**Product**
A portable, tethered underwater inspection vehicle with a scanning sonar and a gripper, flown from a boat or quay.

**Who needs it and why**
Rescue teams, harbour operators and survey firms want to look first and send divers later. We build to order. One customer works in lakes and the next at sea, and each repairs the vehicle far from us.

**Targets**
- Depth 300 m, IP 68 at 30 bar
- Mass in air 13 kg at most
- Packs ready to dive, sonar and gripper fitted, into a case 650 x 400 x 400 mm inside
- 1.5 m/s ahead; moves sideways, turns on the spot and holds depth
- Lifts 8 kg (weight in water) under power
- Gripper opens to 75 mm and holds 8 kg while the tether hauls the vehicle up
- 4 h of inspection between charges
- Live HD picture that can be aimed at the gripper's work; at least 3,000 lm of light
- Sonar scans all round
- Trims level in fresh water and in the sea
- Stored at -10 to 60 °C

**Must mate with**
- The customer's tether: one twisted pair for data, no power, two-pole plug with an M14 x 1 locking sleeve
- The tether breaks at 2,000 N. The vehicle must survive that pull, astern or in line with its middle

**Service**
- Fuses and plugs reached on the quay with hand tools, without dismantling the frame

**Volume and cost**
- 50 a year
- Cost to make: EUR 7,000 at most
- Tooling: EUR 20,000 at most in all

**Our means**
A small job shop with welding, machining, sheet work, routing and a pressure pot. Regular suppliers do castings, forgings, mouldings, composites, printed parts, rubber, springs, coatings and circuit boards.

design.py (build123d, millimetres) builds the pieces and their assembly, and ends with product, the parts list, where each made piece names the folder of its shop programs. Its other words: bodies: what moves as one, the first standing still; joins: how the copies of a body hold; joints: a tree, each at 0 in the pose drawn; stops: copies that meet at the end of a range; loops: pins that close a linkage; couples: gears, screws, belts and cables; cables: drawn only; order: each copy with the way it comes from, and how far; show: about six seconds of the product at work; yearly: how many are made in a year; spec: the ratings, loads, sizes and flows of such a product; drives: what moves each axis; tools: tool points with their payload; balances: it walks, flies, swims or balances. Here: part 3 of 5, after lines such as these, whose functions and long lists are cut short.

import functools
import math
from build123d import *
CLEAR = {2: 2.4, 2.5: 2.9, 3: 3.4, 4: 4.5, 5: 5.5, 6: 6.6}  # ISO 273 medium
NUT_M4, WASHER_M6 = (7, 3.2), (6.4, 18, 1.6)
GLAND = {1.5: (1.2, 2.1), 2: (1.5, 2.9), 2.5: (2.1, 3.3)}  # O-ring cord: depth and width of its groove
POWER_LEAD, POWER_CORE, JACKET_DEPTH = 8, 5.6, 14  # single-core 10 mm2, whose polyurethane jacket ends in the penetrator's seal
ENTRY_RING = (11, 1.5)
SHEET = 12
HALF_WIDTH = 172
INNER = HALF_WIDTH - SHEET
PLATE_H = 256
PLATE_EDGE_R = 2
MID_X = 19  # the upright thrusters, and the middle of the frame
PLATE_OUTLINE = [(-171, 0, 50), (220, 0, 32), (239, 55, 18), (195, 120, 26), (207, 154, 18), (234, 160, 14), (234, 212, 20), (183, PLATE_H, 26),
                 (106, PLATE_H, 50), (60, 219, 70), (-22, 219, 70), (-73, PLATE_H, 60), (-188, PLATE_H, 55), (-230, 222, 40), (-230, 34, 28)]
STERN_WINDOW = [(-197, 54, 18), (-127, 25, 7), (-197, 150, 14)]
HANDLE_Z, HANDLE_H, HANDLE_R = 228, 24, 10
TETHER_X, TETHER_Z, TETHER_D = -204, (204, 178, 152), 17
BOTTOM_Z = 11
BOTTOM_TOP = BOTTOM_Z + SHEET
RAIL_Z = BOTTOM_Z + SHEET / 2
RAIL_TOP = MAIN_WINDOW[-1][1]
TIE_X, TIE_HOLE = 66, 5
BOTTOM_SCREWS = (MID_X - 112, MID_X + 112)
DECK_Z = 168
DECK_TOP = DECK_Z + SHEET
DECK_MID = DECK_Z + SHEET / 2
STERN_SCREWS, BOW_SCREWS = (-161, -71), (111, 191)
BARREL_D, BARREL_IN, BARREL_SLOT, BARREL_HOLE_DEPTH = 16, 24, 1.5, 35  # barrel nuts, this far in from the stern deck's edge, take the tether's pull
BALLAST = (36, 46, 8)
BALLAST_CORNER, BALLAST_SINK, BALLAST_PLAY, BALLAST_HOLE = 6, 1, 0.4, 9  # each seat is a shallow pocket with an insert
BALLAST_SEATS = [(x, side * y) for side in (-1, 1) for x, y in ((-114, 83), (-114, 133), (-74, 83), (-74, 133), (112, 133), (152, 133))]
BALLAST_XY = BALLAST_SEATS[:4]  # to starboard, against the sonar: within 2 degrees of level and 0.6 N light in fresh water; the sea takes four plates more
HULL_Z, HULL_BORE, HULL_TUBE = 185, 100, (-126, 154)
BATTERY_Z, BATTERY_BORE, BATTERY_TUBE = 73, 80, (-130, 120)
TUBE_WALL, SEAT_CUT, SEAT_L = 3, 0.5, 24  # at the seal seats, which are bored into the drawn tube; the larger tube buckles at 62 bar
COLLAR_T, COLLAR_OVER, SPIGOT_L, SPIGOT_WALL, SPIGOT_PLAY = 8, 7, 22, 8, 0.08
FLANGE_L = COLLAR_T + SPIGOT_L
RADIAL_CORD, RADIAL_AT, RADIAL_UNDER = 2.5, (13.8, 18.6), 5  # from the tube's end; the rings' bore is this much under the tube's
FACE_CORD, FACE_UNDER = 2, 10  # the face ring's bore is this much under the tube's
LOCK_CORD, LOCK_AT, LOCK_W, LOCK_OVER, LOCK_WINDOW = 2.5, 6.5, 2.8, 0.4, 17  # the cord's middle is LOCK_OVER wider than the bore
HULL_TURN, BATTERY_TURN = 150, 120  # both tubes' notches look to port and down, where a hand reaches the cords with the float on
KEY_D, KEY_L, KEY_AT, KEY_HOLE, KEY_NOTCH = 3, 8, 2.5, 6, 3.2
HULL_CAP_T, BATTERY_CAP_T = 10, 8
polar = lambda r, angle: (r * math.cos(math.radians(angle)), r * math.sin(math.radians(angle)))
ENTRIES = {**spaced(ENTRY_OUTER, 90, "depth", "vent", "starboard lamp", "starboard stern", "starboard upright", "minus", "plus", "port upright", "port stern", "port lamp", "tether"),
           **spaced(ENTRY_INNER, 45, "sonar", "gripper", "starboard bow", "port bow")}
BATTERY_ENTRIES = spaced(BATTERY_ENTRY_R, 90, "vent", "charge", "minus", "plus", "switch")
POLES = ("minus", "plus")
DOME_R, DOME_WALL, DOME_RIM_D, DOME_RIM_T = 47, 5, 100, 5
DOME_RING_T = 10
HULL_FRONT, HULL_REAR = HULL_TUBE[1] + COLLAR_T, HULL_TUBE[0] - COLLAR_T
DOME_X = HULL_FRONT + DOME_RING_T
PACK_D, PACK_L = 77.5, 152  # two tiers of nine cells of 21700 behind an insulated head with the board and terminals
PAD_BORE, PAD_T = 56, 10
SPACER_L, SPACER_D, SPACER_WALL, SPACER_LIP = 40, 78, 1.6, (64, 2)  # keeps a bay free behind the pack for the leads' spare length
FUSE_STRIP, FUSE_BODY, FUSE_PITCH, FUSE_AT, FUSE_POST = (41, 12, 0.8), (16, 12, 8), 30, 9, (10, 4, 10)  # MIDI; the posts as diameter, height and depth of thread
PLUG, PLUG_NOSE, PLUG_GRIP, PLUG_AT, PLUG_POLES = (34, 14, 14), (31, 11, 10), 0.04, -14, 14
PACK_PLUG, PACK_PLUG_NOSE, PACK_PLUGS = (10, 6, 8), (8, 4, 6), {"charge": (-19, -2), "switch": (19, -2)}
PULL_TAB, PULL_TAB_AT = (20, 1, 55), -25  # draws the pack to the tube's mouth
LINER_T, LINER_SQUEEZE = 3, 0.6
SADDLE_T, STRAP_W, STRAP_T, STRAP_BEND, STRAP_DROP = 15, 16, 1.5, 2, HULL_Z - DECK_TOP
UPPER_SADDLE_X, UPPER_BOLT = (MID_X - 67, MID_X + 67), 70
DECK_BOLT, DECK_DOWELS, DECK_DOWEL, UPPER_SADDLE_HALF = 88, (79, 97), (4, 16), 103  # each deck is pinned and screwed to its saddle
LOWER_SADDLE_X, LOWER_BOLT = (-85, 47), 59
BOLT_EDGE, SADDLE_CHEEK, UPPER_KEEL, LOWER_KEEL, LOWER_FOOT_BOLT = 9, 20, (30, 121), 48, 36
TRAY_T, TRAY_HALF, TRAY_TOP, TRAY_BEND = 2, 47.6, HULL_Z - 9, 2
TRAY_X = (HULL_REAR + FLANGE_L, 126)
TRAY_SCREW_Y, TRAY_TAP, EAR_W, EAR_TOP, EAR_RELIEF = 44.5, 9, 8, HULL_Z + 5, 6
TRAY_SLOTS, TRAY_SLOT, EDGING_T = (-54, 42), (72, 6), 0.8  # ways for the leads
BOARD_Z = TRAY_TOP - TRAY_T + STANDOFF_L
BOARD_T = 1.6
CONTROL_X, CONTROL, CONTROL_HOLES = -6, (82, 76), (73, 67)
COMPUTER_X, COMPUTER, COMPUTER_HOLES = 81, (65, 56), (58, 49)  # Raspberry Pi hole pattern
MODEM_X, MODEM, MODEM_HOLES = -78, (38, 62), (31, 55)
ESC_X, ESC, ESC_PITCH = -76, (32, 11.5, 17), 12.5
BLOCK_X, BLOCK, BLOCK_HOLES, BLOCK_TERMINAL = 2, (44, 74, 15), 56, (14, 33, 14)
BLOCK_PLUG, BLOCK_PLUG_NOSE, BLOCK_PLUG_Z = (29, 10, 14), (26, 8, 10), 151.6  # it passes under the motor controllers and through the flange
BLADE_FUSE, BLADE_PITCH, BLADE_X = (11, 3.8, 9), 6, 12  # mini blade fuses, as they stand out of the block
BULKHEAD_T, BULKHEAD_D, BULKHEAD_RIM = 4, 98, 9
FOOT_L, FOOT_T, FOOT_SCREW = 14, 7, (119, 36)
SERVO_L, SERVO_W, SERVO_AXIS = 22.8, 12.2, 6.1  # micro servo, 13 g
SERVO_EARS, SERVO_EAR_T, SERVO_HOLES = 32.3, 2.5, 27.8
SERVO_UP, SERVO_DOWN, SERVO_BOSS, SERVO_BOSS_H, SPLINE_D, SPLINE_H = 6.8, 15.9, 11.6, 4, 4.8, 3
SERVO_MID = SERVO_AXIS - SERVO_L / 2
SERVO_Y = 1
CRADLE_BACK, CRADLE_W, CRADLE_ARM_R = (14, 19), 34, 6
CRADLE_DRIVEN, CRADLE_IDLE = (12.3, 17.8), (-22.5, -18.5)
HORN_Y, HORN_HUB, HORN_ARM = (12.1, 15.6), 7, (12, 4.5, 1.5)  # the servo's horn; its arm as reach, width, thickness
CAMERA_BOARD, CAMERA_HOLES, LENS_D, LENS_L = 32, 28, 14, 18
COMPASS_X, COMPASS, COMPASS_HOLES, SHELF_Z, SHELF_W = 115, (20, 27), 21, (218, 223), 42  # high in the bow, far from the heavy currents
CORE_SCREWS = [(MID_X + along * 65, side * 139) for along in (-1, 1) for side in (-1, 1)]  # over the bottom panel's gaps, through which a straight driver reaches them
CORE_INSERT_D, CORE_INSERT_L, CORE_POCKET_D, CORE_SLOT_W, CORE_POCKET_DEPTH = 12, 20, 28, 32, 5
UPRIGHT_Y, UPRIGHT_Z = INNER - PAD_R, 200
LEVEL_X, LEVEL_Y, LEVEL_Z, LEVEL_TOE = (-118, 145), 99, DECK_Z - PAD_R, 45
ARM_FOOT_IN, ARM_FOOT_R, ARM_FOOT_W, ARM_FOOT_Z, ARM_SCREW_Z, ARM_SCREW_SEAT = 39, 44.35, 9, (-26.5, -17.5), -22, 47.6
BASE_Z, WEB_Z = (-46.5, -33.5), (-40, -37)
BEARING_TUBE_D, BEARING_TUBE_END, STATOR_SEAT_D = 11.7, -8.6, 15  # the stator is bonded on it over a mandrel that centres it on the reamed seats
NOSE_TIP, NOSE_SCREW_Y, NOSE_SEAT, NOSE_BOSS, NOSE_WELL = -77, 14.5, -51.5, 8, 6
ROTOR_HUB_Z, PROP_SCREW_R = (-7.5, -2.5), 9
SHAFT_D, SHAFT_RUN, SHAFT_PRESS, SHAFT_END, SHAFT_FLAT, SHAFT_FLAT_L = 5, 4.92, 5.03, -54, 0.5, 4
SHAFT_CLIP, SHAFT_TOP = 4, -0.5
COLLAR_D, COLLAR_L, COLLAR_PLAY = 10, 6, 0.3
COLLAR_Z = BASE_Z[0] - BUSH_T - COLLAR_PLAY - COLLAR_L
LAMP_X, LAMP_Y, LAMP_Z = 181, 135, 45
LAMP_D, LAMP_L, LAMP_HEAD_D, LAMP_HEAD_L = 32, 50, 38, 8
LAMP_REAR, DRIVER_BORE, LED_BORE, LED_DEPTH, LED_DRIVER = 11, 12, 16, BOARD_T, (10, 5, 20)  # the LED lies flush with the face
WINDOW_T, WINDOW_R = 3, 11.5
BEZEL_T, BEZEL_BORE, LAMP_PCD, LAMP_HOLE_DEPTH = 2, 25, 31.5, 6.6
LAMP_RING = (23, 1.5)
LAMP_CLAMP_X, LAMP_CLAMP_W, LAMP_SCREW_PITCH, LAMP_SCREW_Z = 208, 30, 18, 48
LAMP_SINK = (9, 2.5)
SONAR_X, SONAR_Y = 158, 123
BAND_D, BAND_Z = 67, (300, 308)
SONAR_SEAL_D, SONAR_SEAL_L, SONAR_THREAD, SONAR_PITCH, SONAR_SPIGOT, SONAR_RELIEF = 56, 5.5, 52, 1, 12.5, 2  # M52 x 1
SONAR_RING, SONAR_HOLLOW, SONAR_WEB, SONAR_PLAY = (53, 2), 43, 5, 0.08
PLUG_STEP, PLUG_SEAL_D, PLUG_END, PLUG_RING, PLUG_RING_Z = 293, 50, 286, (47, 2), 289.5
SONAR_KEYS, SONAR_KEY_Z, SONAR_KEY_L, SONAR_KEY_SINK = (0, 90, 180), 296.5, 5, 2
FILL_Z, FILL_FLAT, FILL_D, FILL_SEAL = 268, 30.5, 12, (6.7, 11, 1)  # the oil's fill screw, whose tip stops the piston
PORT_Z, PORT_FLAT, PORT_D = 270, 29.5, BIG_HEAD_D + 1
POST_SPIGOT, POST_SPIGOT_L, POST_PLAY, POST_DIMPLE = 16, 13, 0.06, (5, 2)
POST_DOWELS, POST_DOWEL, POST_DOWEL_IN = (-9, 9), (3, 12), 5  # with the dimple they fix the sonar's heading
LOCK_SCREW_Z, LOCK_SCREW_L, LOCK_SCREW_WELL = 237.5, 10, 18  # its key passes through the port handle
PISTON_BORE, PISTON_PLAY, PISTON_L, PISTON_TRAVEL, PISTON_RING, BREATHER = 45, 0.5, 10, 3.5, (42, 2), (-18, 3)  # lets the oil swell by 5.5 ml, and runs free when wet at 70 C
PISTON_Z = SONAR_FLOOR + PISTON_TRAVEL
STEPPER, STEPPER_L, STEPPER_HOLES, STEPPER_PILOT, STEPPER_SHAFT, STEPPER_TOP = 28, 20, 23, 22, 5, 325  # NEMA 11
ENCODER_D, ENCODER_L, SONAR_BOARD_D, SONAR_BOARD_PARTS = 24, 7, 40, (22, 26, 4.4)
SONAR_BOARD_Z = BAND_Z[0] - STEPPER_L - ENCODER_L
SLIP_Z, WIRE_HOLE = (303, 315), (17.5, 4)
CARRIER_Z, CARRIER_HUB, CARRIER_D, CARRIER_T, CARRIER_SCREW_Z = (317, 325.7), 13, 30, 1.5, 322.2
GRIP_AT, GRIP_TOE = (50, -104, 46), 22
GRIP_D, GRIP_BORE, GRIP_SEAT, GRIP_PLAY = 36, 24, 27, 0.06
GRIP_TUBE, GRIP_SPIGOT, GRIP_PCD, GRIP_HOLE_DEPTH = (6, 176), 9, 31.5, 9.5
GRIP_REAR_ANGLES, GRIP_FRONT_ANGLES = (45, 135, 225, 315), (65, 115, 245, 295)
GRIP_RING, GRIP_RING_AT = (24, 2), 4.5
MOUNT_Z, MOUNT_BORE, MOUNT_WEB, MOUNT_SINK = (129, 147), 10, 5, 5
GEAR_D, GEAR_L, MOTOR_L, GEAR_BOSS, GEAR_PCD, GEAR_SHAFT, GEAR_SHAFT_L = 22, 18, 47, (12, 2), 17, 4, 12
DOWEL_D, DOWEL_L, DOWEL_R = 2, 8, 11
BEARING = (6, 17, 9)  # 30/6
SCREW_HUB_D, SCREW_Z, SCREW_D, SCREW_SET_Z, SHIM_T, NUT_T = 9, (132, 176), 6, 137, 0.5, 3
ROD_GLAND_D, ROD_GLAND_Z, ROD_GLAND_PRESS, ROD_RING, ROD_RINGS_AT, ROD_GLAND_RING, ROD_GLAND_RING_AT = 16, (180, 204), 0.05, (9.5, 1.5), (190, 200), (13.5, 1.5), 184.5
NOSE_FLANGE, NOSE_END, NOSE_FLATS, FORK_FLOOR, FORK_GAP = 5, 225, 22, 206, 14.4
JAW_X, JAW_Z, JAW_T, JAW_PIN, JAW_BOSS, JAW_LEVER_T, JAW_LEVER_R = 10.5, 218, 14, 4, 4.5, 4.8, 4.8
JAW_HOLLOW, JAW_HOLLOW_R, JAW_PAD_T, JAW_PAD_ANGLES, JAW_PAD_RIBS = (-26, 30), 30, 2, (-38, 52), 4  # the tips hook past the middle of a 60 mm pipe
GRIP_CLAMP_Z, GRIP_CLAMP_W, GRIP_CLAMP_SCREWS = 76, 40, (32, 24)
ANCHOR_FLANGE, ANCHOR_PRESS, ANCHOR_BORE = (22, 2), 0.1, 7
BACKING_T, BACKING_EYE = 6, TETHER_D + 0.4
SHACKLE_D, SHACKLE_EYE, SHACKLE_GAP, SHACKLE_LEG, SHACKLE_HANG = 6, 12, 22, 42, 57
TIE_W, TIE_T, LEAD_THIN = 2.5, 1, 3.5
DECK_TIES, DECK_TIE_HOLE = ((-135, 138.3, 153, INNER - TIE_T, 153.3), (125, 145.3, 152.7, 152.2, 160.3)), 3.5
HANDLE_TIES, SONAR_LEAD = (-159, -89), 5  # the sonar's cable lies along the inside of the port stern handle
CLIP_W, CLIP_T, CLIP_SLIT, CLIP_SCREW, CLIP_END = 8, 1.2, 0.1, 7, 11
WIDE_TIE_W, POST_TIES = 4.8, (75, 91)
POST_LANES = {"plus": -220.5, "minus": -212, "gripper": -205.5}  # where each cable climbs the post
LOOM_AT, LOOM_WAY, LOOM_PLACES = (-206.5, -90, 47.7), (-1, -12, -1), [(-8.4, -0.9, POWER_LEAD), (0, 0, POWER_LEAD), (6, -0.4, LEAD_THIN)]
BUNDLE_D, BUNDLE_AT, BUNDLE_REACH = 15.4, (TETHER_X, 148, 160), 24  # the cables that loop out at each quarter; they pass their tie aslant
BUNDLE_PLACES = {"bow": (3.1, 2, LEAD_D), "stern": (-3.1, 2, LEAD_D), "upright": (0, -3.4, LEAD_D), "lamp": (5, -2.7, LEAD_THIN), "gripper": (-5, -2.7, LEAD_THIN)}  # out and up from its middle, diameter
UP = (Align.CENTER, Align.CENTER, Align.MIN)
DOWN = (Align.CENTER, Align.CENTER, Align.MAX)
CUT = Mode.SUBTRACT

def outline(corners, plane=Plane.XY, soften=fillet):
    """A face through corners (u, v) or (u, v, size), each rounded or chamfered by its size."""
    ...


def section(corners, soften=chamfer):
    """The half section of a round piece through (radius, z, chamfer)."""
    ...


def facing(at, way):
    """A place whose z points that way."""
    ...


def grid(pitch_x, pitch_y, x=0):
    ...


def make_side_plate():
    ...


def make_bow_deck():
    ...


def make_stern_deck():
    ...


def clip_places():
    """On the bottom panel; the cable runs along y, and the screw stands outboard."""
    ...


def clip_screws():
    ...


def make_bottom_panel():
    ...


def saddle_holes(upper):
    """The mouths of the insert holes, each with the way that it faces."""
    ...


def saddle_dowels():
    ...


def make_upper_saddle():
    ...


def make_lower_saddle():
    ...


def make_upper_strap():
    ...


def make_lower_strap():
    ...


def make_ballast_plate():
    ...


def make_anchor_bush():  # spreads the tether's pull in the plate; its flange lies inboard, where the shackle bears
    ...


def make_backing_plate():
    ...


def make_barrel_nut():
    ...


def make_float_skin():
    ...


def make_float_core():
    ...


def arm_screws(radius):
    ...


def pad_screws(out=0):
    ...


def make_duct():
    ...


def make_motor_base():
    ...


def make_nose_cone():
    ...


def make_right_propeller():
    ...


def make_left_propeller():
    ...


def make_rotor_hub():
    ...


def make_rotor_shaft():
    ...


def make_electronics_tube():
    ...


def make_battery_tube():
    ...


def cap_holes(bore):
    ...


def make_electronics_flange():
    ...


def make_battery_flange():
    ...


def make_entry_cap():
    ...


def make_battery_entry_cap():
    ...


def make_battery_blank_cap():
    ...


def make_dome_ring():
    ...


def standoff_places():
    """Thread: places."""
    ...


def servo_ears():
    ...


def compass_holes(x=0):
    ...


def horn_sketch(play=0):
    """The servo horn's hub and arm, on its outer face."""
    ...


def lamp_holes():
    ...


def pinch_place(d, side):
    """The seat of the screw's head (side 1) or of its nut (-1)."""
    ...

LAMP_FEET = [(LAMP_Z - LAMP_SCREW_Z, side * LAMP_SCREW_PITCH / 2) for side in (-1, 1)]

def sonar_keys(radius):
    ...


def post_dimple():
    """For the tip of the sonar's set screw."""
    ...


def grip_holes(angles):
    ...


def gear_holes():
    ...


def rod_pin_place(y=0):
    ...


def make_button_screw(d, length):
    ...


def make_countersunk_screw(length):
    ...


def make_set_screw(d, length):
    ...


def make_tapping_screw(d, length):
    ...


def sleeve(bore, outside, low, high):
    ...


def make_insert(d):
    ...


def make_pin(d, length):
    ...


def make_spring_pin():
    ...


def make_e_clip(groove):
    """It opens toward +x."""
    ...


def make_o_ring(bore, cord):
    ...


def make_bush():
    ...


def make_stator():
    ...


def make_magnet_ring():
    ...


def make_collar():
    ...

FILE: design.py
def make_dome():
    centre = -DOME_RING_T
    with BuildPart() as dome:
        with BuildSketch(Plane.XZ):
            for r, mode in ((DOME_R, Mode.ADD), (DOME_R - DOME_WALL, CUT)):
                with Locations((0, centre)):
                    Circle(r, mode=mode)
                    Rectangle(2 * r, DOME_R, align=(Align.CENTER, Align.MIN), mode=mode)
                if mode == Mode.ADD:
                    Rectangle(DOME_RIM_D, DOME_RIM_T, align=(Align.CENTER, Align.MAX))
            Rectangle(DOME_RIM_D, DOME_RIM_D, align=(Align.MIN, Align.MAX), mode=Mode.INTERSECT)
        revolve(axis=Axis.Z)
    return dome.part


def plug_sketch(size):
    """Keyed by two cut corners."""
    x, y = size[0] / 2, size[1] / 2
    return outline([(-x, -y), (x, -y, y / 2), (x, y, y / 2), (-x, y)], soften=chamfer)


def socket_sketch(nose):
    return plug_sketch([size - PLUG_GRIP for size in nose])


def make_plug(body, nose):
    with BuildPart() as plug:
        extrude(plug_sketch(body), -body[2])
        extrude(plug_sketch(nose), nose[2])
        chamfer(plug.edges().group_by(Axis.Z)[-1], 0.4)
    return plug.part


def fuse_posts(z):
    """The pack's two terminals, between which its positive line is broken."""
    return [(side * FUSE_PITCH / 2, FUSE_AT, z) for side in (-1, 1)]


def make_battery_pack():
    with BuildPart() as pack:
        Cylinder(PACK_D / 2, PACK_L, align=UP)
        fillet(pack.edges().filter_by(GeomType.CIRCLE), 2)
        for spot, nose in [((0, PLUG_AT), PLUG_NOSE), *[(spot, PACK_PLUG_NOSE) for spot in PACK_PLUGS.values()]]:
            extrude(Pos(*spot) * socket_sketch(nose), nose[2], mode=CUT)
        with Locations((0, PULL_TAB_AT)):
            Box(*PULL_TAB, align=DOWN)
        with Locations(*fuse_posts(-FUSE_POST[1])):
            Cylinder(FUSE_POST[0] / 2, FUSE_POST[1], align=UP)
            Cylinder(5 / 2, FUSE_POST[2], align=UP, mode=CUT)  # M5
    return pack.part


def make_main_fuse():
    with BuildPart() as fuse:
        with BuildSketch():
            RectangleRounded(*FUSE_STRIP[:2], 3)
            with GridLocations(FUSE_PITCH, 0, 2, 1):
                Circle(CLEAR[5] / 2, mode=CUT)
        extrude(amount=FUSE_STRIP[2])
        with Locations((0, 0, FUSE_STRIP[2] / 2)):
            Box(*FUSE_BODY)
    return fuse.part


def make_block(size, corner=1):
    with BuildPart() as block:
        Box(*size, align=UP)
        fillet(block.edges().filter_by(Axis.Z), corner)
    return block.part


def module(size, holes, parts):
    """A bought board with its larger parts (x, y, length, width, height)."""
    with BuildPart() as board:
        with BuildSketch():
            RectangleRounded(*size, 2)
            with Locations(*holes):
                Circle(2.7 / 2, mode=CUT)
        extrude(amount=BOARD_T)
        for x, y, *box in parts:
            with Locations((x, y, BOARD_T)):
                Box(*box, align=UP)
    return board.part


def make_computer():
    sockets = [(-12, -20, 16, 8, 7), (-26, -10, 5, 10, 6), (26, 0, 5, 16, 5), (0, 24.5, 50, 5, 8.5)]
    return module(COMPUTER, grid(*COMPUTER_HOLES), sockets + [(-6, 3, 18, 18, 7), (12, 3, 10, 15, 1.2)])


def make_modem():
    return module(MODEM, grid(*MODEM_HOLES), [(0, 0, 22, 30, 4), (-12, 18, 9, 10, 9), (10, -18.5, 14, 10, 7)])


def make_compass():
    return module(COMPASS, compass_holes(), [(2, 0, 5, 4, 1.2), (-7, 0, 5, 8, 4)])


def make_motor_controller():
    with BuildPart() as esc:
        Box(*ESC, align=DOWN)
        with Locations((0, 0, -ESC[2])), GridLocations(0, 3.5, 1, 3):
            Box(ESC[0], 1.4, 5, mode=CUT)
    return esc.part


def make_distribution_block():
    with BuildPart() as block:
        Box(*BLOCK, align=DOWN)
        with Locations((0, 0, -BLOCK[2])):
            with Locations(((BLOCK_TERMINAL[0] - BLOCK[0]) / 2, 0)):
                Box(*BLOCK_TERMINAL, align=DOWN)
            with Locations((BLADE_X, 0)), GridLocations(0, BLADE_PITCH, 1, 7):
                Box(*BLADE_FUSE, align=DOWN)
            with Locations((0, BLOCK_HOLES / 2), (0, -BLOCK_HOLES / 2)):
                Cylinder(3.5, BLOCK[2] - 4, align=UP, mode=CUT)
                Cylinder(CLEAR[3] / 2, BLOCK[2], align=UP, mode=CUT)
        extrude(Pos(-BLOCK_X, 0, -TRAY_UNDER) * BLOCK_SOCKET * socket_sketch(BLOCK_PLUG_NOSE), BLOCK_PLUG_NOSE[2], mode=CUT)
    return block.part


def make_servo_case():
    with BuildPart() as case:
        with Locations((SERVO_MID, 0, -SERVO_DOWN)):
            Box(SERVO_L, SERVO_W, SERVO_UP + SERVO_DOWN, align=UP)
        with BuildSketch():
            with Locations((SERVO_MID, 0)):
                RectangleRounded(SERVO_EARS, SERVO_W, 1)
            with Locations(*[(x, 0) for x in servo_ears()]):
                Circle(1.15, mode=CUT)
        extrude(amount=SERVO_EAR_T)
        with Locations((0, 0, SERVO_UP)):
            Cylinder(SERVO_BOSS / 2, SERVO_BOSS_H, align=UP)
        with Locations((-6.6, 0, SERVO_UP)):
            Cylinder(2.8, SERVO_BOSS_H, align=UP)
        with Locations((0, 0, SERVO_UP + SERVO_BOSS_H)):
            Cylinder(SPLINE_D / 2 + 0.05, 2, align=DOWN, mode=CUT)
    return case.part


def make_servo_output():
    with BuildPart() as output, Locations((0, 0, SERVO_UP + SERVO_BOSS_H + SPLINE_H)):
        Cylinder(SPLINE_D / 2, SPLINE_H + 2, align=DOWN)
        Cylinder(2 / 2, SPLINE_H + 1, align=DOWN, mode=CUT)
    return output.part


def make_servo_horn():
    """In the cradle's coordinates."""
    with BuildPart() as horn:
        extrude(horn_sketch(), HORN_ARM[2], dir=(0, -1, 0))
        with BuildSketch(Plane.XZ.offset(-HORN_Y[1])):
            Circle(HORN_HUB / 2)
        extrude(amount=HORN_Y[1] - HORN_Y[0])
        with Locations(facing((0, HORN_Y[0], 0), (0, 1, 0))):
            Cylinder(SPLINE_D / 2, SERVO_Y + SERVO_UP + SERVO_BOSS_H + SPLINE_H - HORN_Y[0], align=UP, mode=CUT)  # a spline of 21 teeth
            Cylinder(CLEAR[2] / 2, HORN_Y[1] - HORN_Y[0], align=UP, mode=CUT)
    return horn.part


def make_slot_edging():
    length, width = TRAY_SLOT
    with BuildPart() as edging:
        with BuildSketch():
            SlotOverall(length + 2 * EDGING_T, width + 2 * EDGING_T, rotation=90)
            SlotOverall(length - 2 * EDGING_T, width - 2 * EDGING_T, rotation=90, mode=CUT)
        extrude(amount=TRAY_T / 2 + EDGING_T, both=True)
        with BuildSketch():
            Rectangle(2 * width, 2 * length)
            SlotOverall(length, width, rotation=90, mode=CUT)
        extrude(amount=TRAY_T / 2, both=True, mode=CUT)
    return edging.part


def make_camera():
    with BuildPart() as camera:
        with BuildSketch():
            RectangleRounded(CAMERA_BOARD, CAMERA_BOARD, 2)
            with Locations(*grid(CAMERA_HOLES, CAMERA_HOLES)):
                Circle(1.15, mode=CUT)
        extrude(amount=BOARD_T)
        Box(17, 17, 7, align=UP)
        revolve(section([(0, 7), (6, 7), (6, 13), (LENS_D / 2, 13), (LENS_D / 2, LENS_L, 0.5), (5, LENS_L), (4, LENS_L - 1.5), (0, LENS_L - 1)]), Axis.Z)
    return camera.part


def make_led_module():
    with BuildPart() as led:
        Cylinder(LED_BORE / 2 - 0.2, BOARD_T, align=UP)
        Cylinder(3, BOARD_T + 2, align=UP)
        fillet(led.edges().group_by(Axis.Z)[-1], 1.8)
        Box(*LED_DRIVER, align=DOWN)
    return led.part


def make_stepper():
    with BuildPart() as motor:
        Box(STEPPER, STEPPER, STEPPER_L, align=DOWN)
        chamfer(motor.edges().filter_by(Axis.Z), 1.8)
        Cylinder(STEPPER_PILOT / 2, 2, align=UP)
        Cylinder(ENCODER_D / 2, STEPPER_L + ENCODER_L, align=DOWN)
        with Locations(*grid(STEPPER_HOLES, STEPPER_HOLES)):
            Cylinder(2.5 / 2, 4, align=DOWN, mode=CUT)
        Cylinder(STEPPER_SHAFT / 2 + 0.04, 2 * STEPPER_L - 4, mode=CUT)
    return motor.part


def flatted_shaft(d, low, high, flat):
    with BuildPart() as shaft:
        revolve(section([(0, low), (d / 2, low), (d / 2, high, 0.4), (0, high)]), Axis.Z)
        with Locations((d - 0.5, 0, high)):
            Box(d, d, flat, align=DOWN, mode=CUT)
    return shaft.part


def make_slip_ring_case():
    return sleeve(12.1, STEPPER_PILOT, *SLIP_Z)


def make_slip_ring_rotor():
    return sleeve(STEPPER_SHAFT + 0.04, 12, SLIP_Z[0], CARRIER_Z[0] - 0.5)


def make_sonar_board():
    with BuildPart() as board:
        Cylinder(SONAR_BOARD_D / 2, BOARD_T, align=UP)
        with Locations((0, 0, BOARD_T)):
            Box(*SONAR_BOARD_PARTS, align=UP)
    return board.part

def make_gear_motor():
    with BuildPart() as motor:
        r, end = GEAR_D / 2, -GEAR_L - MOTOR_L
        revolve(section([(0, end - 2), (3.5, end - 2), (3.5, end), (r - 0.1, end, 0.6), (r - 0.1, -GEAR_L), (r, -GEAR_L), (r, 0, 0.4), (GEAR_BOSS[0] / 2, 0), (GEAR_BOSS[0] / 2, GEAR_BOSS[1]),
                         (GEAR_SHAFT / 2 + 0.04, GEAR_BOSS[1]), (GEAR_SHAFT / 2 + 0.04, -4), (0, -4)]), Axis.Z)
        with Locations(*gear_holes()):
            Cylinder(2.5 / 2, 4, align=DOWN, mode=CUT)
        with Locations((7, 0, end), (-7, 0, end)):  # terminals
            Box(0.5, 2, 5, align=DOWN)
    return motor.part


def make_jaw_pad():
    """As it lies in the jaw's hollow, about the hollow's centre; its ribs run across the pull of a hanging load."""
    back, pitch = JAW_HOLLOW_R, JAW_T / JAW_PAD_RIBS
    ribs = [(back - high * JAW_PAD_T, (k + along) * pitch) for k in range(JAW_PAD_RIBS) for high, along in ((0.6, 0.1), (1, 0.3), (1, 0.7), (0.6, 0.9))]
    with BuildPart() as pad:
        revolve(outline([(back, 0), (ribs[0][0], 0), *ribs, (ribs[0][0], JAW_T), (back, JAW_T)], Plane.XZ.rotated((0, 0, JAW_PAD_ANGLES[0]))), Axis.Z, JAW_PAD_ANGLES[1] - JAW_PAD_ANGLES[0])
    return pad.part


def make_shackle_bow():
    """Its pin lies along z, and the bow points to +x."""
    half = (SHACKLE_GAP + SHACKLE_D) / 2
    with BuildPart() as bow:
        with BuildLine(Plane.XZ):
            Line((0, -half), (SHACKLE_LEG, -half))
            ThreePointArc((SHACKLE_LEG, -half), (SHACKLE_LEG + half, 0), (SHACKLE_LEG, half))
            Line((SHACKLE_LEG, half), (0, half))
        with BuildSketch(Plane.YZ), Locations((0, -half)):
            Circle(SHACKLE_D / 2 - 0.2)
        sweep()
        for z, hole in ((-half, SHACKLE_D), (half, SHACKLE_D + 0.4)):
            with Locations((0, 0, z)):
                Cylinder(SHACKLE_EYE / 2, SHACKLE_D)
                Cylinder(hole / 2, SHACKLE_D, mode=CUT)
    return bow.part


def make_shackle_pin():
    end = SHACKLE_GAP / 2 + SHACKLE_D
    with BuildPart() as pin:
        revolve(section([(0, -end), (SHACKLE_D / 2, -end, 0.5), (SHACKLE_D / 2, end), (5, end), (5, end + 3, 1), (0, end + 3)]), Axis.Z)
        with Locations((0, 0, end + 3)):
            Box(10, 1.4, 3, mode=CUT)
    return pin.part


def make_rail_tie():
    """Through the rail's hole and over its top, round the lamp's lead; x runs inboard from the rail's outer face, y up from the hole."""
    low, high, wide = TIE_HOLE / 2 - 0.4, RAIL_TOP - RAIL_Z, SHEET + LEAD_THIN + 0.4
    with BuildPart() as tie:
        with BuildSketch():
            add(outline([(-TIE_T, low - TIE_T, TIE_T), (wide + TIE_T, low - TIE_T, 3), (wide + TIE_T, high + TIE_T, 3), (-TIE_T, high + TIE_T, 3)]))
            add(outline([(0, low), (wide, low, 2), (wide, high, 2), (0, high, 2)]), mode=CUT)
        extrude(amount=TIE_W / 2, both=True)
        with Locations((wide - 4, high + 2.4, 0)):
            Box(4.6, 4, 4.6)
    return tie.part


def make_handle_tie():
    """Round the handle's bar and the cable inside it."""
    low, lead, r = HANDLE_Z + HANDLE_H / 2, INNER - SONAR_LEAD, PLATE_EDGE_R
    loop = [(lead, low, r), (HALF_WIDTH, low, r), (HALF_WIDTH, PLATE_H, r), (INNER + 1, PLATE_H, r), (lead, low + SONAR_LEAD + 1, r)]
    with BuildPart() as tie:
        with BuildSketch(Plane.YZ):
            add(outline(loop))
            offset(amount=TIE_T)
            add(outline(loop), mode=CUT)
        extrude(amount=TIE_W / 2, both=True)
        with Locations((0, INNER + 1, low)):
            Box(4.6, 4.6, 4, align=DOWN)
    return tie.part


def make_deck_tie(bow):
    """Over the port deck, down through its two holes and round the cables under it."""
    _, inner, outer, edge, low = DECK_TIES[bow]
    inner, outer, under = inner + TIE_T / 2, outer - TIE_T / 2, DECK_Z - TIE_T
    loop = [(inner, DECK_TOP), (outer, DECK_TOP), *[(outer, under), (edge, under)] * (edge > outer + TIE_T), (edge, low, 3), (inner, low, 3)]
    with BuildPart() as tie:
        with BuildSketch(Plane.YZ):
            add(outline(loop))
            offset(amount=TIE_T)
            add(outline(loop), mode=CUT)
        extrude(amount=TIE_W / 2, both=True)
        with Locations((0, (inner + outer) / 2, DECK_TOP)):
            Box(4.6, 4.6, 4, align=UP)
    return tie.part


def tie(room, width, head, corners=Kind.ARC):
    """A cable tie drawn tight round that face, with its head standing at that place."""
    with BuildPart() as band:
        with BuildSketch():
            add(room)
            offset(amount=TIE_T, kind=corners)
            add(room, mode=CUT)
        extrude(amount=width / 2, both=True)
        with Locations(head):
            Box(4.6, 4, width + 2, align=(Align.CENTER, Align.MIN, Align.CENTER))
    return band.part


def make_cable_clip():
    r = LEAD_THIN / 2 + CLIP_T
    with BuildPart() as clip:
        with BuildSketch(Plane.XZ):
            Rectangle(CLIP_END, 2 * CLIP_T + CLIP_SLIT, align=Align.MIN)
            with Locations((0, r)):
                Circle(r)
                Circle(LEAD_THIN / 2, mode=CUT)
            with Locations((0, CLIP_T)):
                Rectangle(CLIP_END, CLIP_SLIT, align=Align.MIN, mode=CUT)
        extrude(amount=CLIP_W / 2, both=True)
        with Locations((CLIP_SCREW, 0)):
            Cylinder(CLEAR[3] / 2, 2 * r, align=UP, mode=CUT)
    return clip.part


def make_post_tie():
    """Round the starboard stern post and the three cables that climb it."""
    aft, fore, crown, r = PLATE_OUTLINE[-1][0], STERN_WINDOW[0][0], POWER_LEAD + 0.3 - INNER, PLATE_EDGE_R
    loop = [(aft, -HALF_WIDTH, r), (fore, -HALF_WIDTH, r), (fore, -INNER, r), (POST_LANES["minus"] + 3, crown, 4), (POST_LANES["plus"] - 3, crown, 4), (aft, -INNER, r)]
    return tie(outline(loop), WIDE_TIE_W, Pos((POST_LANES["minus"] + POST_LANES["plus"]) / 2, crown + TIE_T / 2))


def make_quarter_tie():
    """Round the web between two tether holes, and the bundle inside it; x runs inboard from the plate's inner face."""
    low, high, under = TETHER_Z[2] + TETHER_D / 2 - 0.35, TETHER_Z[1] - TETHER_D / 2 + 0.35, BUNDLE_AT[2] - BUNDLE_D / 2
    loop = [(-SHEET, low), (TIE_T, low), (TIE_T, under, 4), (BUNDLE_REACH, under, 7), (BUNDLE_REACH, high, 7), (-SHEET, high)]
    return tie(outline(loop), WIDE_TIE_W, Pos(BUNDLE_REACH / 2, high + TIE_T / 2))


def make_bundle_tie(cables, width):
    """Drawn tight round cables that lie at (x, y, diameter); its head stands over the gap between the first two."""
    with BuildSketch(mode=Mode.PRIVATE) as room:
        for x, y, d in cables:
            with Locations((x, y)):
                Circle(d / 2)
        make_hull()
    x, y, d = [(a + b) / 2 for a, b in zip(*cables[:2])]
    return tie(room.face(), width, Pos(x, y + (d + TIE_T) / 2), Kind.INTERSECTION)


def make_liner(bore):
    return sleeve(bore + 2 * TUBE_WALL, bore + 2 * (TUBE_WALL + LINER_T), -STRAP_W / 2, STRAP_W / 2)


# ================================================================ where everything stands
def frame(origin, x, z):
    return Location(Plane(origin, x, z))


def at_z(place, z):
    return place * Pos(0, 0, z)


def flipped(place, z=0):
    return place * Pos(0, 0, z) * Rot(180, 0, 0)


def way(place, local=(0, 0, 1)):
    """A direction of that place, in the vehicle."""
    return (place * Pos(*local)).position - place.position


X, Y, Z = Vector(1, 0, 0), Vector(0, 1, 0), Vector(0, 0, 1)
SIDES = (-1, 1)  # starboard, port
SIDE_NAME = {-1: "starboard", 1: "port"}
# bow pair, stern pair, upright pair; starboard first
THRUSTER_NAMES = [f"{SIDE_NAME[side]} {pair}" for pair in ("bow", "stern", "upright") for side in SIDES]
DUCTS = [frame((LEVEL_X[bow], side * LEVEL_Y, LEVEL_Z), Z, -Vector(polar(1, (-side if bow else side) * LEVEL_TOE))) for bow in (1, 0) for side in SIDES]
DUCTS += [frame((MID_X, side * UPRIGHT_Y, UPRIGHT_Z), side * Y, Z) for side in SIDES]
MOTORS = DUCTS[:4] + [duct * Rot(0, 0, 90 * side) for duct, side in zip(DUCTS[4:], SIDES)]  # turned so that each cable leaves toward its way
HANDS = (1, -1, -1, 1, 1, -1)
HULL_ENDS = [frame((HULL_REAR, 0, HULL_Z), Y, X), frame((HULL_FRONT, 0, HULL_Z), -Y, -X)]
HULL_NOTCHES = [end * Rot(0, 0, side * HULL_TURN) for end, side in zip(HULL_ENDS, SIDES)]
BATTERY_ENDS = [frame((BATTERY_TUBE[0] - COLLAR_T, 0, BATTERY_Z), Y, X), frame((BATTERY_TUBE[1] + COLLAR_T, 0, BATTERY_Z), -Y, -X)]
BATTERY_FLANGES = [end * Rot(0, 0, side * BATTERY_TURN) for end, side in zip(BATTERY_ENDS, SIDES)]
PACK = frame((sum(BATTERY_TUBE) / 2 + SPACER_L / 2 - PACK_L / 2, 0, BATTERY_Z), Y, X)
PAD_SQUEEZE = PAD_T - (BATTERY_TUBE[1] - BATTERY_TUBE[0] - 2 * SPIGOT_L - SPACER_L - PACK_L) / 2
HULL_ENTRY = {name: flipped(HULL_ENDS[0] * Pos(*spot), -HULL_CAP_T) for name, spot in ENTRIES.items()}
BATTERY_ENTRY = {name: flipped(BATTERY_ENDS[0] * Pos(*spot), -BATTERY_CAP_T) for name, spot in BATTERY_ENTRIES.items()}
UPPER_SADDLES = [frame((x - SADDLE_T / 2, 0, HULL_Z), Y, X) for x in UPPER_SADDLE_X]
LOWER_SADDLES = [frame((x - SADDLE_T / 2, 0, BATTERY_Z), Y, X) for x in LOWER_SADDLE_X]
DECKS = [flipped(Pos(0, 0, DECK_TOP)), Pos(0, 0, DECK_Z)]
SERVO = frame((DOME_X, SERVO_Y, HULL_Z), X, Y)
CRADLE = Pos(DOME_X, 0, HULL_Z)
CAMERA = frame((DOME_X + CRADLE_BACK[1], 0, HULL_Z), Y, X)
TRAY_UNDER = TRAY_TOP - TRAY_T
BLOCK_SOCKET = frame((BLOCK_X - BLOCK[0] / 2, 0, BLOCK_PLUG_Z), Y, X)
ESC_Y = {name: side * ESC_PITCH * lane for name, side, lane in zip(THRUSTER_NAMES, SIDES * 3, (0.5, 0.5, 2.5, 2.5, 1.5, 1.5))}
LAMPS = [frame((LAMP_X, side * LAMP_Y, LAMP_Z), Y, X) for side in SIDES]
LAMP_CLAMPS = [frame((LAMP_CLAMP_X, side * LAMP_Y, LAMP_Z), -Z, -side * X) for side in SIDES]
SONAR = Pos(SONAR_X, SONAR_Y, 0)
SONAR_PORT = SONAR * frame((-PORT_FLAT, 0, PORT_Z), Y, -X)
GRIPPER = frame(GRIP_AT, (*polar(1, GRIP_TOE + 90), 0), (*polar(1, GRIP_TOE), 0))
GRIP_CLAMP = at_z(GRIPPER, GRIP_CLAMP_Z)
JAWS = [GRIPPER * Rot(0, 0, turn) * frame((JAW_X, JAW_T / 2, JAW_Z), X, -Y) for turn in (180, 0)]
JAW_PINS = [GRIPPER * frame((side * JAW_X, NOSE_FLATS / 2, JAW_Z), -Z, -Y) for side in SIDES]
SHACKLE = frame((TETHER_X, INNER + (SHEET + BACKING_T - ANCHOR_FLANGE[1]) / 2, TETHER_Z[0]), (-math.cos(math.radians(SHACKLE_HANG)), 0, -math.sin(math.radians(SHACKLE_HANG))), Y)
# the way of each quarter's bundle, given for the port side, as (middle, heading)
BUNDLES = {-1: [(BUNDLE_AT, 210), ((-221, 114, 159), 261), ((-229, 86, 159), 237), ((-243, 67, 161), 240)], 1: [(BUNDLE_AT, 210), ((-223, 115, 155), 256), ((-240, 72, 150), 248)]}

FRAME_SPOTS = [(x, side, z) for side in SIDES for xs, z in ((BOTTOM_SCREWS, RAIL_Z), (BOW_SCREWS, DECK_MID), (STERN_SCREWS, DECK_MID)) for x in xs]
EDGE_SPOTS, ANCHOR_SPOTS = FRAME_SPOTS[:-len(STERN_SCREWS)], FRAME_SPOTS[-len(STERN_SCREWS):]
CLAMP_FEET = [clamp_at * facing((x, -foot, z), -Y) for clamp_at, foot, feet in
              [(lamp, INNER - LAMP_Y, LAMP_FEET) for lamp in LAMP_CLAMPS] + [(GRIP_CLAMP, GRIP_AT[2] - BOTTOM_TOP, grid(*GRIP_CLAMP_SCREWS))] for x, z in feet]
CLAMPS = [(LAMP_CLAMPS[0], LAMP_D), (LAMP_CLAMPS[1], LAMP_D), (GRIP_CLAMP, GRIP_D)]
NUTTED = [*HULL_ENTRY.values(), *BATTERY_ENTRY.values()]
SCREWED_IN = [flipped(LAMPS[0]), flipped(LAMPS[1]), flipped(GRIPPER)]
CABLE_ENTRIES = [name for name in ENTRIES if name not in ("vent", "depth", "tether", *POLES)]

AT = {
    "Side plate": [Pos(0, y, 0) * Rot(90, 0, 0) for y in (-INNER, HALF_WIDTH)],
    "Bow deck": DECKS,
    "Stern deck": DECKS,
    "Bottom panel": [Pos(0, 0, BOTTOM_Z)],
    "Edge insert": [facing((x, side * INNER, z), side * Y) for x, side, z in EDGE_SPOTS],
    "Frame screw": [facing((x, side * HALF_WIDTH, z), side * Y) for x, side, z in EDGE_SPOTS],
    "Upper saddle": UPPER_SADDLES,
    "Lower saddle": LOWER_SADDLES,
    "Saddle insert": [saddle_at * facing(*hole) for upper, saddles in ((True, UPPER_SADDLES), (False, LOWER_SADDLES)) for saddle_at in saddles for hole in saddle_holes(upper)],
    "Saddle screw": [facing((x, side * LOWER_FOOT_BOLT, BOTTOM_Z), -Z) for x in LOWER_SADDLE_X for side in SIDES],
    "Deck dowel": [at_z(saddle_at * spot, -DECK_DOWEL[1] / 2) for saddle_at in UPPER_SADDLES for spot in saddle_dowels()],
    "Deck screw": [Pos(x, side * DECK_BOLT, DECK_TOP) for x in UPPER_SADDLE_X for side in SIDES],
    "Upper strap": [frame((x, 0, HULL_Z), Y, Z) for x in UPPER_SADDLE_X],
    "Lower strap": [frame((x, 0, BATTERY_Z), Y, Z) for x in LOWER_SADDLE_X],
    "Upper liner": [frame((x, 0, HULL_Z), Y, X) for x in UPPER_SADDLE_X],
    "Lower liner": [frame((x, 0, BATTERY_Z), Y, X) for x in LOWER_SADDLE_X],
    "Upper strap screw": [Pos(x, side * UPPER_BOLT, DECK_TOP + STRAP_T) for x in UPPER_SADDLE_X for side in SIDES],
    "Lower strap screw": [Pos(x, side * LOWER_BOLT, BATTERY_Z - STRAP_DROP + STRAP_T) for x in LOWER_SADDLE_X for side in SIDES],
    "Ballast plate": [flipped(Pos(x, y, BOTTOM_Z + BALLAST_SINK)) for x, y in BALLAST_XY],
    "Ballast insert": [flipped(Pos(x, y, BOTTOM_Z + BALLAST_SINK)) for x, y in BALLAST_SEATS],
    "Ballast screw": [flipped(Pos(x, y, BOTTOM_Z + BALLAST_SINK - BALLAST[2])) for x, y in BALLAST_XY],
    "Backing plate": [Pos(0, HALF_WIDTH + BACKING_T, 0) * Rot(90, 0, 0)],
    "Barrel nut": [frame((x, INNER - BARREL_IN, DECK_Z), Y, Z) for x in STERN_SCREWS],
    "Anchor screw": [facing((x, side * (HALF_WIDTH + BACKING_T), z), side * Y) for x, side, z in ANCHOR_SPOTS],
    "Anchor bush": [facing((TETHER_X, INNER, TETHER_Z[0]), Y)],
    "Shackle bow": [SHACKLE],
    "Shackle pin": [SHACKLE],
    "Rail tie": [frame((TIE_X, side * HALF_WIDTH, RAIL_Z), -side * Y, -side * X) for side in SIDES],
    "Handle tie": [Pos(x, 0) for x in HANDLE_TIES],
    "Stern cable tie": [Pos(DECK_TIES[0][0], 0) * Rot(0, 0, turn) for turn in (180, 0)],
    "Bow cable tie": [Pos(DECK_TIES[1][0], 0) * Rot(0, 0, turn) for turn in (180, 0)],
    "Cable clip": [at_z(place, BOTTOM_Z) for place in clip_places()],
    "Clip screw": [at_z(place, BOTTOM_Z + 2 * CLIP_T + CLIP_SLIT) for place in clip_screws()],
    "Loom tie": [frame(LOOM_AT, Z.cross(Vector(LOOM_WAY)), LOOM_WAY)],
    "Post tie": [Pos(0, 0, z) for z in POST_TIES],
    "Quarter tie": [frame((TETHER_X, side * INNER, 0), -side * Y, -side * X) for side in SIDES],
    "Bundle tie": [Pos(x, side * y, z) * Rot(0, 0, side * (heading - 90)) * Rot(90, 0, 0) for side in SIDES for (x, y, z), heading in (BUNDLES[side][1], BUNDLES[side][-1])],
    "Float skin": [Pos()],
    "Float core": [Pos()],
    "Float insert": [Pos(x, y, DECK_TOP) for x, y in CORE_SCREWS],
    "Float screw": [flipped(Pos(x, y, DECK_Z)) for x, y in CORE_SCREWS],
    "Duct": DUCTS,
    "Pad insert": [duct * spot for duct in DUCTS for spot in pad_screws()],
    "Pad screw": [duct * spot for duct in DUCTS for spot in pad_screws(SHEET)],
    "Arm screw": [duct * spot for duct in DUCTS for spot in arm_screws(ARM_SCREW_SEAT)],
    "Motor base": MOTORS,
    "Bush": [spot for motor in MOTORS for spot in (at_z(motor, BEARING_TUBE_END), flipped(motor, BASE_Z[0]))],
    "Stator": MOTORS,
    "Magnet ring": MOTORS,
    "Rotor hub": MOTORS,
    "Rotor shaft": MOTORS,
    "Shaft clip": [at_z(motor, ROTOR_HUB_Z[1]) for motor in MOTORS],
    "Shaft collar": [at_z(motor, COLLAR_Z) for motor in MOTORS],
    "Collar screw": [motor * facing((SHAFT_FLAT - SHAFT_D / 2 - 3, 0, COLLAR_Z + COLLAR_L / 2), -X) for motor in MOTORS],
    "Right propeller": [motor for motor, hand in zip(MOTORS, HANDS) if hand > 0],
    "Left propeller": [motor for motor, hand in zip(MOTORS, HANDS) if hand < 0],
    "Propeller screw": [motor * Pos(side * PROP_SCREW_R, 0, 0) for motor in MOTORS for side in SIDES],
    "Nose cone": MOTORS,
    "Nose screw": [flipped(motor * Pos(0, side * NOSE_SCREW_Y, NOSE_SEAT)) for motor in MOTORS for side in SIDES],
    "Electronics tube": [at_z(HULL_NOTCHES[0], COLLAR_T)],
    "Battery tube": [at_z(BATTERY_FLANGES[0], COLLAR_T)],
    "Electronics flange": [notch * Rot(0, 0, HULL_TURN) for notch in HULL_NOTCHES],
    "Battery flange": BATTERY_FLANGES,
    "Flange pin": [end * facing((0, bore / 2 + TUBE_WALL, COLLAR_T + KEY_AT), Y) for bore, ends in ((HULL_BORE, HULL_NOTCHES), (BATTERY_BORE, BATTERY_FLANGES)) for end in ends],
    "Electronics radial ring": [at_z(end, COLLAR_T + z) for end in HULL_ENDS for z in RADIAL_AT],
    "Battery radial ring": [at_z(end, COLLAR_T + z) for end in BATTERY_ENDS for z in RADIAL_AT],
    "Electronics face ring": [at_z(end, GLAND[FACE_CORD][0] / 2) for end in HULL_ENDS],
    "Battery face ring": [at_z(end, GLAND[FACE_CORD][0] / 2) for end in BATTERY_ENDS],
    "Electronics cord": [at_z(end, COLLAR_T + LOCK_AT) for end in HULL_NOTCHES],
    "Battery cord": [at_z(end, COLLAR_T + LOCK_AT) for end in BATTERY_FLANGES],
    "Entry cap": HULL_ENDS[:1],
    "Dome": HULL_ENDS[1:],
    "Dome ring": HULL_ENDS[1:],
    "Battery entry cap": BATTERY_ENDS[:1],
    "Battery blank cap": BATTERY_ENDS[1:],
    "Electronics cap screw": [flipped(end * Pos(*hole), -t) for end, t in zip(HULL_ENDS, (HULL_CAP_T, DOME_RING_T)) for hole in cap_holes(HULL_BORE)],
    "Battery cap screw": [flipped(end * Pos(*hole), -BATTERY_CAP_T) for end in BATTERY_ENDS for hole in cap_holes(BATTERY_BORE)],
    "Penetrator": [HULL_ENTRY[name] for name in CABLE_ENTRIES],
    "Power penetrator": [entries[pole] for entries in (HULL_ENTRY, BATTERY_ENTRY) for pole in POLES],
    "Vent plug": [HULL_ENTRY["vent"], BATTERY_ENTRY["vent"]],
    "Depth sensor": [HULL_ENTRY["depth"]],
    "Tether socket": [HULL_ENTRY["tether"]],
    "Power switch": [BATTERY_ENTRY["switch"]],
    "Switch knob": [BATTERY_ENTRY["switch"]],
    "Charging socket": [BATTERY_ENTRY["charge"]],
    "Dummy plug": [HULL_ENTRY["tether"], BATTERY_ENTRY["charge"]],
    "Locking sleeve": [HULL_ENTRY["tether"], BATTERY_ENTRY["charge"]],
    "Lamp penetrator": SCREWED_IN[:2],
    "Gripper penetrator": SCREWED_IN[2:],
    "Sonar penetrator": [SONAR_PORT],
    "Entry ring": [at_z(entry, GLAND[ENTRY_RING[1]][0] / 2) for entry in NUTTED + SCREWED_IN + [SONAR_PORT]],
    "Entry nut": [flipped(entry, -HULL_CAP_T) for entry in HULL_ENTRY.values()] + [flipped(entry, -BATTERY_CAP_T) for entry in BATTERY_ENTRY.values()],
    "Battery pack": [PACK],
    "Battery pad": [at_z(PACK, PAD_SQUEEZE / 2 - PAD_T), at_z(PACK, PACK_L - PAD_SQUEEZE / 2)],
    "Main fuse": [flipped(PACK * Pos(0, FUSE_AT), -FUSE_POST[1])],
    "Fuse screw": [flipped(PACK * Pos(*post)) for post in fuse_posts(-FUSE_POST[1] - FUSE_STRIP[2])],
    "Battery plug": [PACK * Pos(0, PLUG_AT)],
    "Pack plug": [PACK * Pos(*spot) for spot in PACK_PLUGS.values()],
    "Battery spacer": [at_z(BATTERY_ENDS[0], FLANGE_L)],
    "Tray": [Pos()],
    "Slot edging": [Pos(x, 0, TRAY_TOP - TRAY_T / 2) for x in TRAY_SLOTS],
    "Tray screw": [facing((TRAY_X[0] + TRAY_T, side * TRAY_SCREW_Y, HULL_Z), X) for side in SIDES],
    "Control standoff": [Pos(x, y, TRAY_UNDER) for x, y in standoff_places()[3]],
    "Module standoff": [Pos(x, y, TRAY_UNDER) for x, y in standoff_places()[2.5]],
    "Control screw": [Pos(x, y, BOARD_Z + BOARD_T) for x, y in standoff_places()[3]],
    "Module screw": [Pos(x, y, BOARD_Z + BOARD_T) for x, y in standoff_places()[2.5]],
    "Control board": [Pos(CONTROL_X, 0, BOARD_Z)],
    "Computer": [Pos(COMPUTER_X, 0, BOARD_Z)],
    "Modem": [Pos(MODEM_X, 0, BOARD_Z)],
    "Motor controller": [Pos(ESC_X, y, TRAY_UNDER) for y in ESC_Y.values()],
    "Distribution block": [Pos(BLOCK_X, 0, TRAY_UNDER)],
    "Block plug": [BLOCK_SOCKET],
    "Block nut": [Pos(BLOCK_X, side * BLOCK_HOLES / 2, TRAY_TOP) for side in SIDES],
    "Block screw": [flipped(Pos(BLOCK_X, side * BLOCK_HOLES / 2, TRAY_UNDER - 4)) for side in SIDES],
    "Camera bracket": [Pos()],
    "Bracket insert": [Pos(FOOT_SCREW[0], side * FOOT_SCREW[1], TRAY_UNDER) for side in SIDES],
    "Bracket screw": [Pos(FOOT_SCREW[0], side * FOOT_SCREW[1], TRAY_TOP) for side in SIDES],
    "Leak probe": [frame((TRAY_X[1], 0, HULL_Z - BULKHEAD_D / 2 + BULKHEAD_RIM / 2), Z, -X)],
    "Compass": [Pos(COMPASS_X, 0, SHELF_Z[1])],
    "Compass screw": [Pos(x, y, SHELF_Z[1] + BOARD_T) for x, y in compass_holes(COMPASS_X)],
    "Servo case": [SERVO],
    "Servo output": [SERVO],
    "Servo screw": [SERVO * Pos(x, 0, SERVO_EAR_T) for x in servo_ears()],
    "Camera cradle": [CRADLE],
    "Spline screw": [CRADLE * facing((0, CRADLE_DRIVEN[1], 0), Y)],
    "Servo horn": [CRADLE],
    "Camera": [CAMERA],
    "Camera screw": [CAMERA * Pos(x, y, BOARD_T) for x, y in grid(CAMERA_HOLES, CAMERA_HOLES)],
    "Lamp body": LAMPS,
    "LED module": [at_z(lamp, LAMP_L - LED_DEPTH) for lamp in LAMPS],
    "Lamp ring": [at_z(lamp, LAMP_L - GLAND[LAMP_RING[1]][0] / 2) for lamp in LAMPS],
    "Lamp window": [at_z(lamp, LAMP_L) for lamp in LAMPS],
    "Lamp bezel": [at_z(lamp, LAMP_L + WINDOW_T) for lamp in LAMPS],
    "Bezel screw": [lamp * Pos(x, y, LAMP_L + WINDOW_T + BEZEL_T) for lamp in LAMPS for x, y in lamp_holes()],
    "Lamp clamp": LAMP_CLAMPS,
    "Gripper clamp": [GRIP_CLAMP],
    "Clamp insert": CLAMP_FEET,
    "Clamp foot screw": [at_z(foot, SHEET - LAMP_SINK[1] * (k < 4)) for k, foot in enumerate(CLAMP_FEET)],
    "Pinch screw": [clamp_at * pinch_place(d, 1) for clamp_at, d in CLAMPS],
    "Pinch nut": [clamp_at * pinch_place(d, -1) for clamp_at, d in CLAMPS],
    "Sonar post": [SONAR],
    "Post dowel": [SONAR * Pos(x, 0, DECK_TOP + POST_DOWEL_IN - POST_DOWEL[1]) for x in POST_DOWELS],
    "Post washer": [flipped(SONAR, DECK_Z)],
    "Post screw": [flipped(SONAR, DECK_Z - WASHER_M6[2])],
    "Sonar body": [SONAR],
    "Sonar lock screw": [at_z(SONAR * post_dimple(), LOCK_SCREW_L - POST_DIMPLE[1])],
    "Sonar piston": [SONAR],
    "Piston ring": [at_z(SONAR, PISTON_Z + PISTON_L / 2)],
    "Sonar board": [flipped(SONAR, SONAR_BOARD_Z)],
    "Sonar bulkhead": [SONAR],
    "Sonar ring": [at_z(SONAR, BAND_Z[1] + SONAR_SEAL_L / 2)],
    "Sonar body ring": [at_z(SONAR, PLUG_RING_Z)],
    "Bulkhead screw": [SONAR * spot for spot in sonar_keys(SONAR_SEAL_D / 2 - SONAR_KEY_SINK + SONAR_KEY_L)],
    "Fill seal": [SONAR * facing((0, FILL_FLAT, FILL_Z), Y)],
    "Fill screw": [SONAR * facing((0, FILL_FLAT + FILL_SEAL[2], FILL_Z), Y)],
    "Sonar cap": [SONAR],
    "Sonar cap ring": [SONAR],
    "Sonar motor": [at_z(SONAR, BAND_Z[0])],
    "Sonar motor shaft": [at_z(SONAR, BAND_Z[0])],
    "Sonar motor screw": [SONAR * Pos(x, y, BAND_Z[0] + SONAR_WEB) for x, y in grid(STEPPER_HOLES, STEPPER_HOLES)],
    "Slip ring case": [SONAR],
    "Slip ring rotor": [SONAR],
    "Transducer carrier": [SONAR],
    "Carrier screw": [SONAR * facing((STEPPER_SHAFT / 2 - SHAFT_FLAT + 4, 0, CARRIER_SCREW_Z), X)],
    "Transducer": [at_z(SONAR, CARRIER_Z[1])],
    "Gripper tube": [GRIPPER],
    "Gripper cap": [GRIPPER],
    "Gripper nose": [GRIPPER],
    "Gripper ring": [at_z(GRIPPER, z - side * GRIP_RING_AT) for z, side in zip(GRIP_TUBE, SIDES)],
    "Gripper screw": [flipped(GRIPPER * Pos(*hole)) for hole in grip_holes(GRIP_REAR_ANGLES)] + [GRIPPER * Pos(*hole, GRIP_TUBE[1] + NOSE_FLANGE) for hole in grip_holes(GRIP_FRONT_ANGLES)],
    "Motor mount": [GRIPPER],
    "Mount pin": [GRIPPER * Pos(0, DOWEL_R, MOUNT_Z[1] - DOWEL_L / 2)],
    "Gear motor": [at_z(GRIPPER, MOUNT_Z[0])],
    "Gear motor shaft": [at_z(GRIPPER, MOUNT_Z[0])],
    "Gear motor screw": [GRIPPER * Pos(x, y, MOUNT_Z[0] + MOUNT_WEB) for x, y in gear_holes()],
    "Lead screw": [GRIPPER],
    "Hub screw": [GRIPPER * facing((GEAR_SHAFT / 2 - SHAFT_FLAT + 3, 0, SCREW_SET_Z), X)],
    "Bearing inner ring": [at_z(GRIPPER, MOUNT_Z[1])],
    "Bearing outer ring": [at_z(GRIPPER, MOUNT_Z[1])],
    "Bearing shim": [at_z(GRIPPER, MOUNT_Z[1] + BEARING[2])],
    "Bearing nut": [at_z(GRIPPER, MOUNT_Z[1] + BEARING[2] + SHIM_T)],
    "Push rod": [GRIPPER],
    "Rod gland": [GRIPPER],
    "Gland ring": [at_z(GRIPPER, ROD_GLAND_RING_AT)],
    "Rod ring": [at_z(GRIPPER, z) for z in ROD_RINGS_AT],
    "Rod pin": [GRIPPER * rod_pin_place(-JAW_T / 2)],

    "Jaw": JAWS,
    "Jaw pad": [jaw * Pos(*JAW_HOLLOW) for jaw in JAWS],
    "Jaw pin": JAW_PINS,
    "Jaw clip": [at_z(pin, NOSE_FLATS + 0.1) for pin in JAW_PINS],
}


def copies(name, shape):
    return [place * shape for place in AT[name]]


if __name__ == "__main__":
    assembly = Compound(children=[
        *copies("Side plate", make_side_plate()),  # Side plate
        *copies("Bow deck", make_bow_deck()),  # Bow deck
        *copies("Stern deck", make_stern_deck()),  # Stern deck
        *copies("Bottom panel", make_bottom_panel()),  # Bottom panel
        *copies("Upper saddle", make_upper_saddle()),  # Upper saddle
        *copies("Lower saddle", make_lower_saddle()),  # Lower saddle
        *copies("Edge insert", make_insert(5)),  # Edge insert
        *copies("Frame screw", make_button_screw(5, 20)),  # Frame screw
        *copies("Saddle insert", make_insert(5)),  # Saddle insert
        *copies("Saddle screw", make_button_screw(5, 20)),  # Saddle screw
        *copies("Deck dowel", make_pin(*DECK_DOWEL)),  # Deck dowel
        *copies("Deck screw", make_button_screw(5, 20)),  # Deck screw
        *copies("Upper strap", make_upper_strap()),  # Upper strap
        *copies("Lower strap", make_lower_strap()),  # Lower strap
        *copies("Upper liner", make_liner(HULL_BORE)),  # Upper liner
        *copies("Lower liner", make_liner(BATTERY_BORE)),  # Lower liner
        *copies("Upper strap screw", make_button_screw(5, 20)),  # Upper strap screw
        *copies("Lower strap screw", make_button_screw(5, 10)),  # Lower strap screw
        *copies("Ballast plate", make_ballast_plate()),  # Ballast plate
        *copies("Ballast insert", make_insert(5)),  # Ballast insert
        *copies("Ballast screw", make_countersunk_screw(16)),  # Ballast screw
        *copies("Backing plate", make_backing_plate()),  # Backing plate
        *copies("Barrel nut", make_barrel_nut()),  # Barrel nut
        *copies("Anchor screw", make_button_screw(5, 50)),  # Anchor screw
        *copies("Anchor bush", make_anchor_bush()),  # Anchor bush
        *copies("Shackle bow", make_shackle_bow()),  # Shackle bow
        *copies("Shackle pin", make_shackle_pin()),  # Shackle pin
        *copies("Rail tie", make_rail_tie()),  # Rail tie
        *copies("Handle tie", make_handle_tie()),  # Handle tie
        *copies("Stern cable tie", make_deck_tie(False)),  # Stern cable tie
        *copies("Bow cable tie", make_deck_tie(True)),  # Bow cable tie
        *copies("Cable clip", make_cable_clip()),  # Cable clip
        *copies("Clip screw", make_tapping_screw(2.9, 9.5)),  # Clip screw
        *copies("Loom tie", make_bundle_tie(LOOM_PLACES, WIDE_TIE_W)),  # Loom tie
        *copies("Post tie", make_post_tie()),  # Post tie
        *copies("Quarter tie", make_quarter_tie()),  # Quarter tie
        *copies("Bundle tie", make_bundle_tie(list(BUNDLE_PLACES.values()), TIE_W)),  # Bundle tie
        *copies("Float skin", make_float_skin()),  # Float skin
        *copies("Float core", make_float_core()),  # Float core
        *copies("Float insert", sleeve(5, CORE_INSERT_D - 0.2, 0, CORE_INSERT_L)),  # Float insert
        *copies("Float screw", make_button_screw(5, 25)),  # Float screw
        *copies("Duct", make_duct()),  # Duct
        *copies("Pad insert", make_insert(3)),  # Pad insert
        *copies("Pad screw", make_button_screw(3, 16)),  # Pad screw
        *copies("Arm screw", make_tapping_screw(2.9, 9.5)),  # Arm screw
        *copies("Motor base", make_motor_base()),  # Motor base
        *copies("Bush", make_bush()),  # Bush
        *copies("Stator", make_stator()),  # Stator
        *copies("Magnet ring", make_magnet_ring()),  # Magnet ring
        *copies("Rotor hub", make_rotor_hub()),  # Rotor hub
        *copies("Rotor shaft", make_rotor_shaft()),  # Rotor shaft
        *copies("Shaft clip", make_e_clip(SHAFT_CLIP)),  # Shaft clip
        *copies("Shaft collar", make_collar()),  # Shaft collar
        *copies("Collar screw", make_set_screw(3, 3)),  # Collar screw
        *copies("Right propeller", make_right_propeller()),  # Right propeller
        *copies("Left propeller", make_left_propeller()),  # Left propeller
        *copies("Propeller screw", make_button_screw(3, 6)),  # Propeller screw
        *copies("Nose cone", make_nose_cone()),  # Nose cone
        *copies("Nose screw", make_tapping_screw(2.9, 13)),  # Nose screw
        *copies("Electronics tube", make_electronics_tube()),  # Electronics tube
        *copies("Battery tube", make_battery_tube()),  # Battery tube
        *copies("Electronics flange", make_electronics_flange()),  # Electronics flange
        *copies("Battery flange", make_battery_flange()),  # Battery flange
        *copies("Entry cap", make_entry_cap()),  # Entry cap
        *copies("Dome ring", make_dome_ring()),  # Dome ring
        *copies("Battery entry cap", make_battery_entry_cap()),  # Battery entry cap
        *copies("Battery blank cap", make_battery_blank_cap()),  # Battery blank cap
        *copies("Flange pin", make_spring_pin()),  # Flange pin
        *copies("Electronics radial ring", make_o_ring(HULL_BORE - RADIAL_UNDER, RADIAL_CORD)),  # Electronics radial ring
        *copies("Battery radial ring", make_o_ring(BATTERY_BORE - RADIAL_UNDER, RADIAL_CORD)),  # Battery radial ring
        *copies("Electronics face ring", make_o_ring(HULL_BORE - FACE_UNDER, FACE_CORD)),  # Electronics face ring
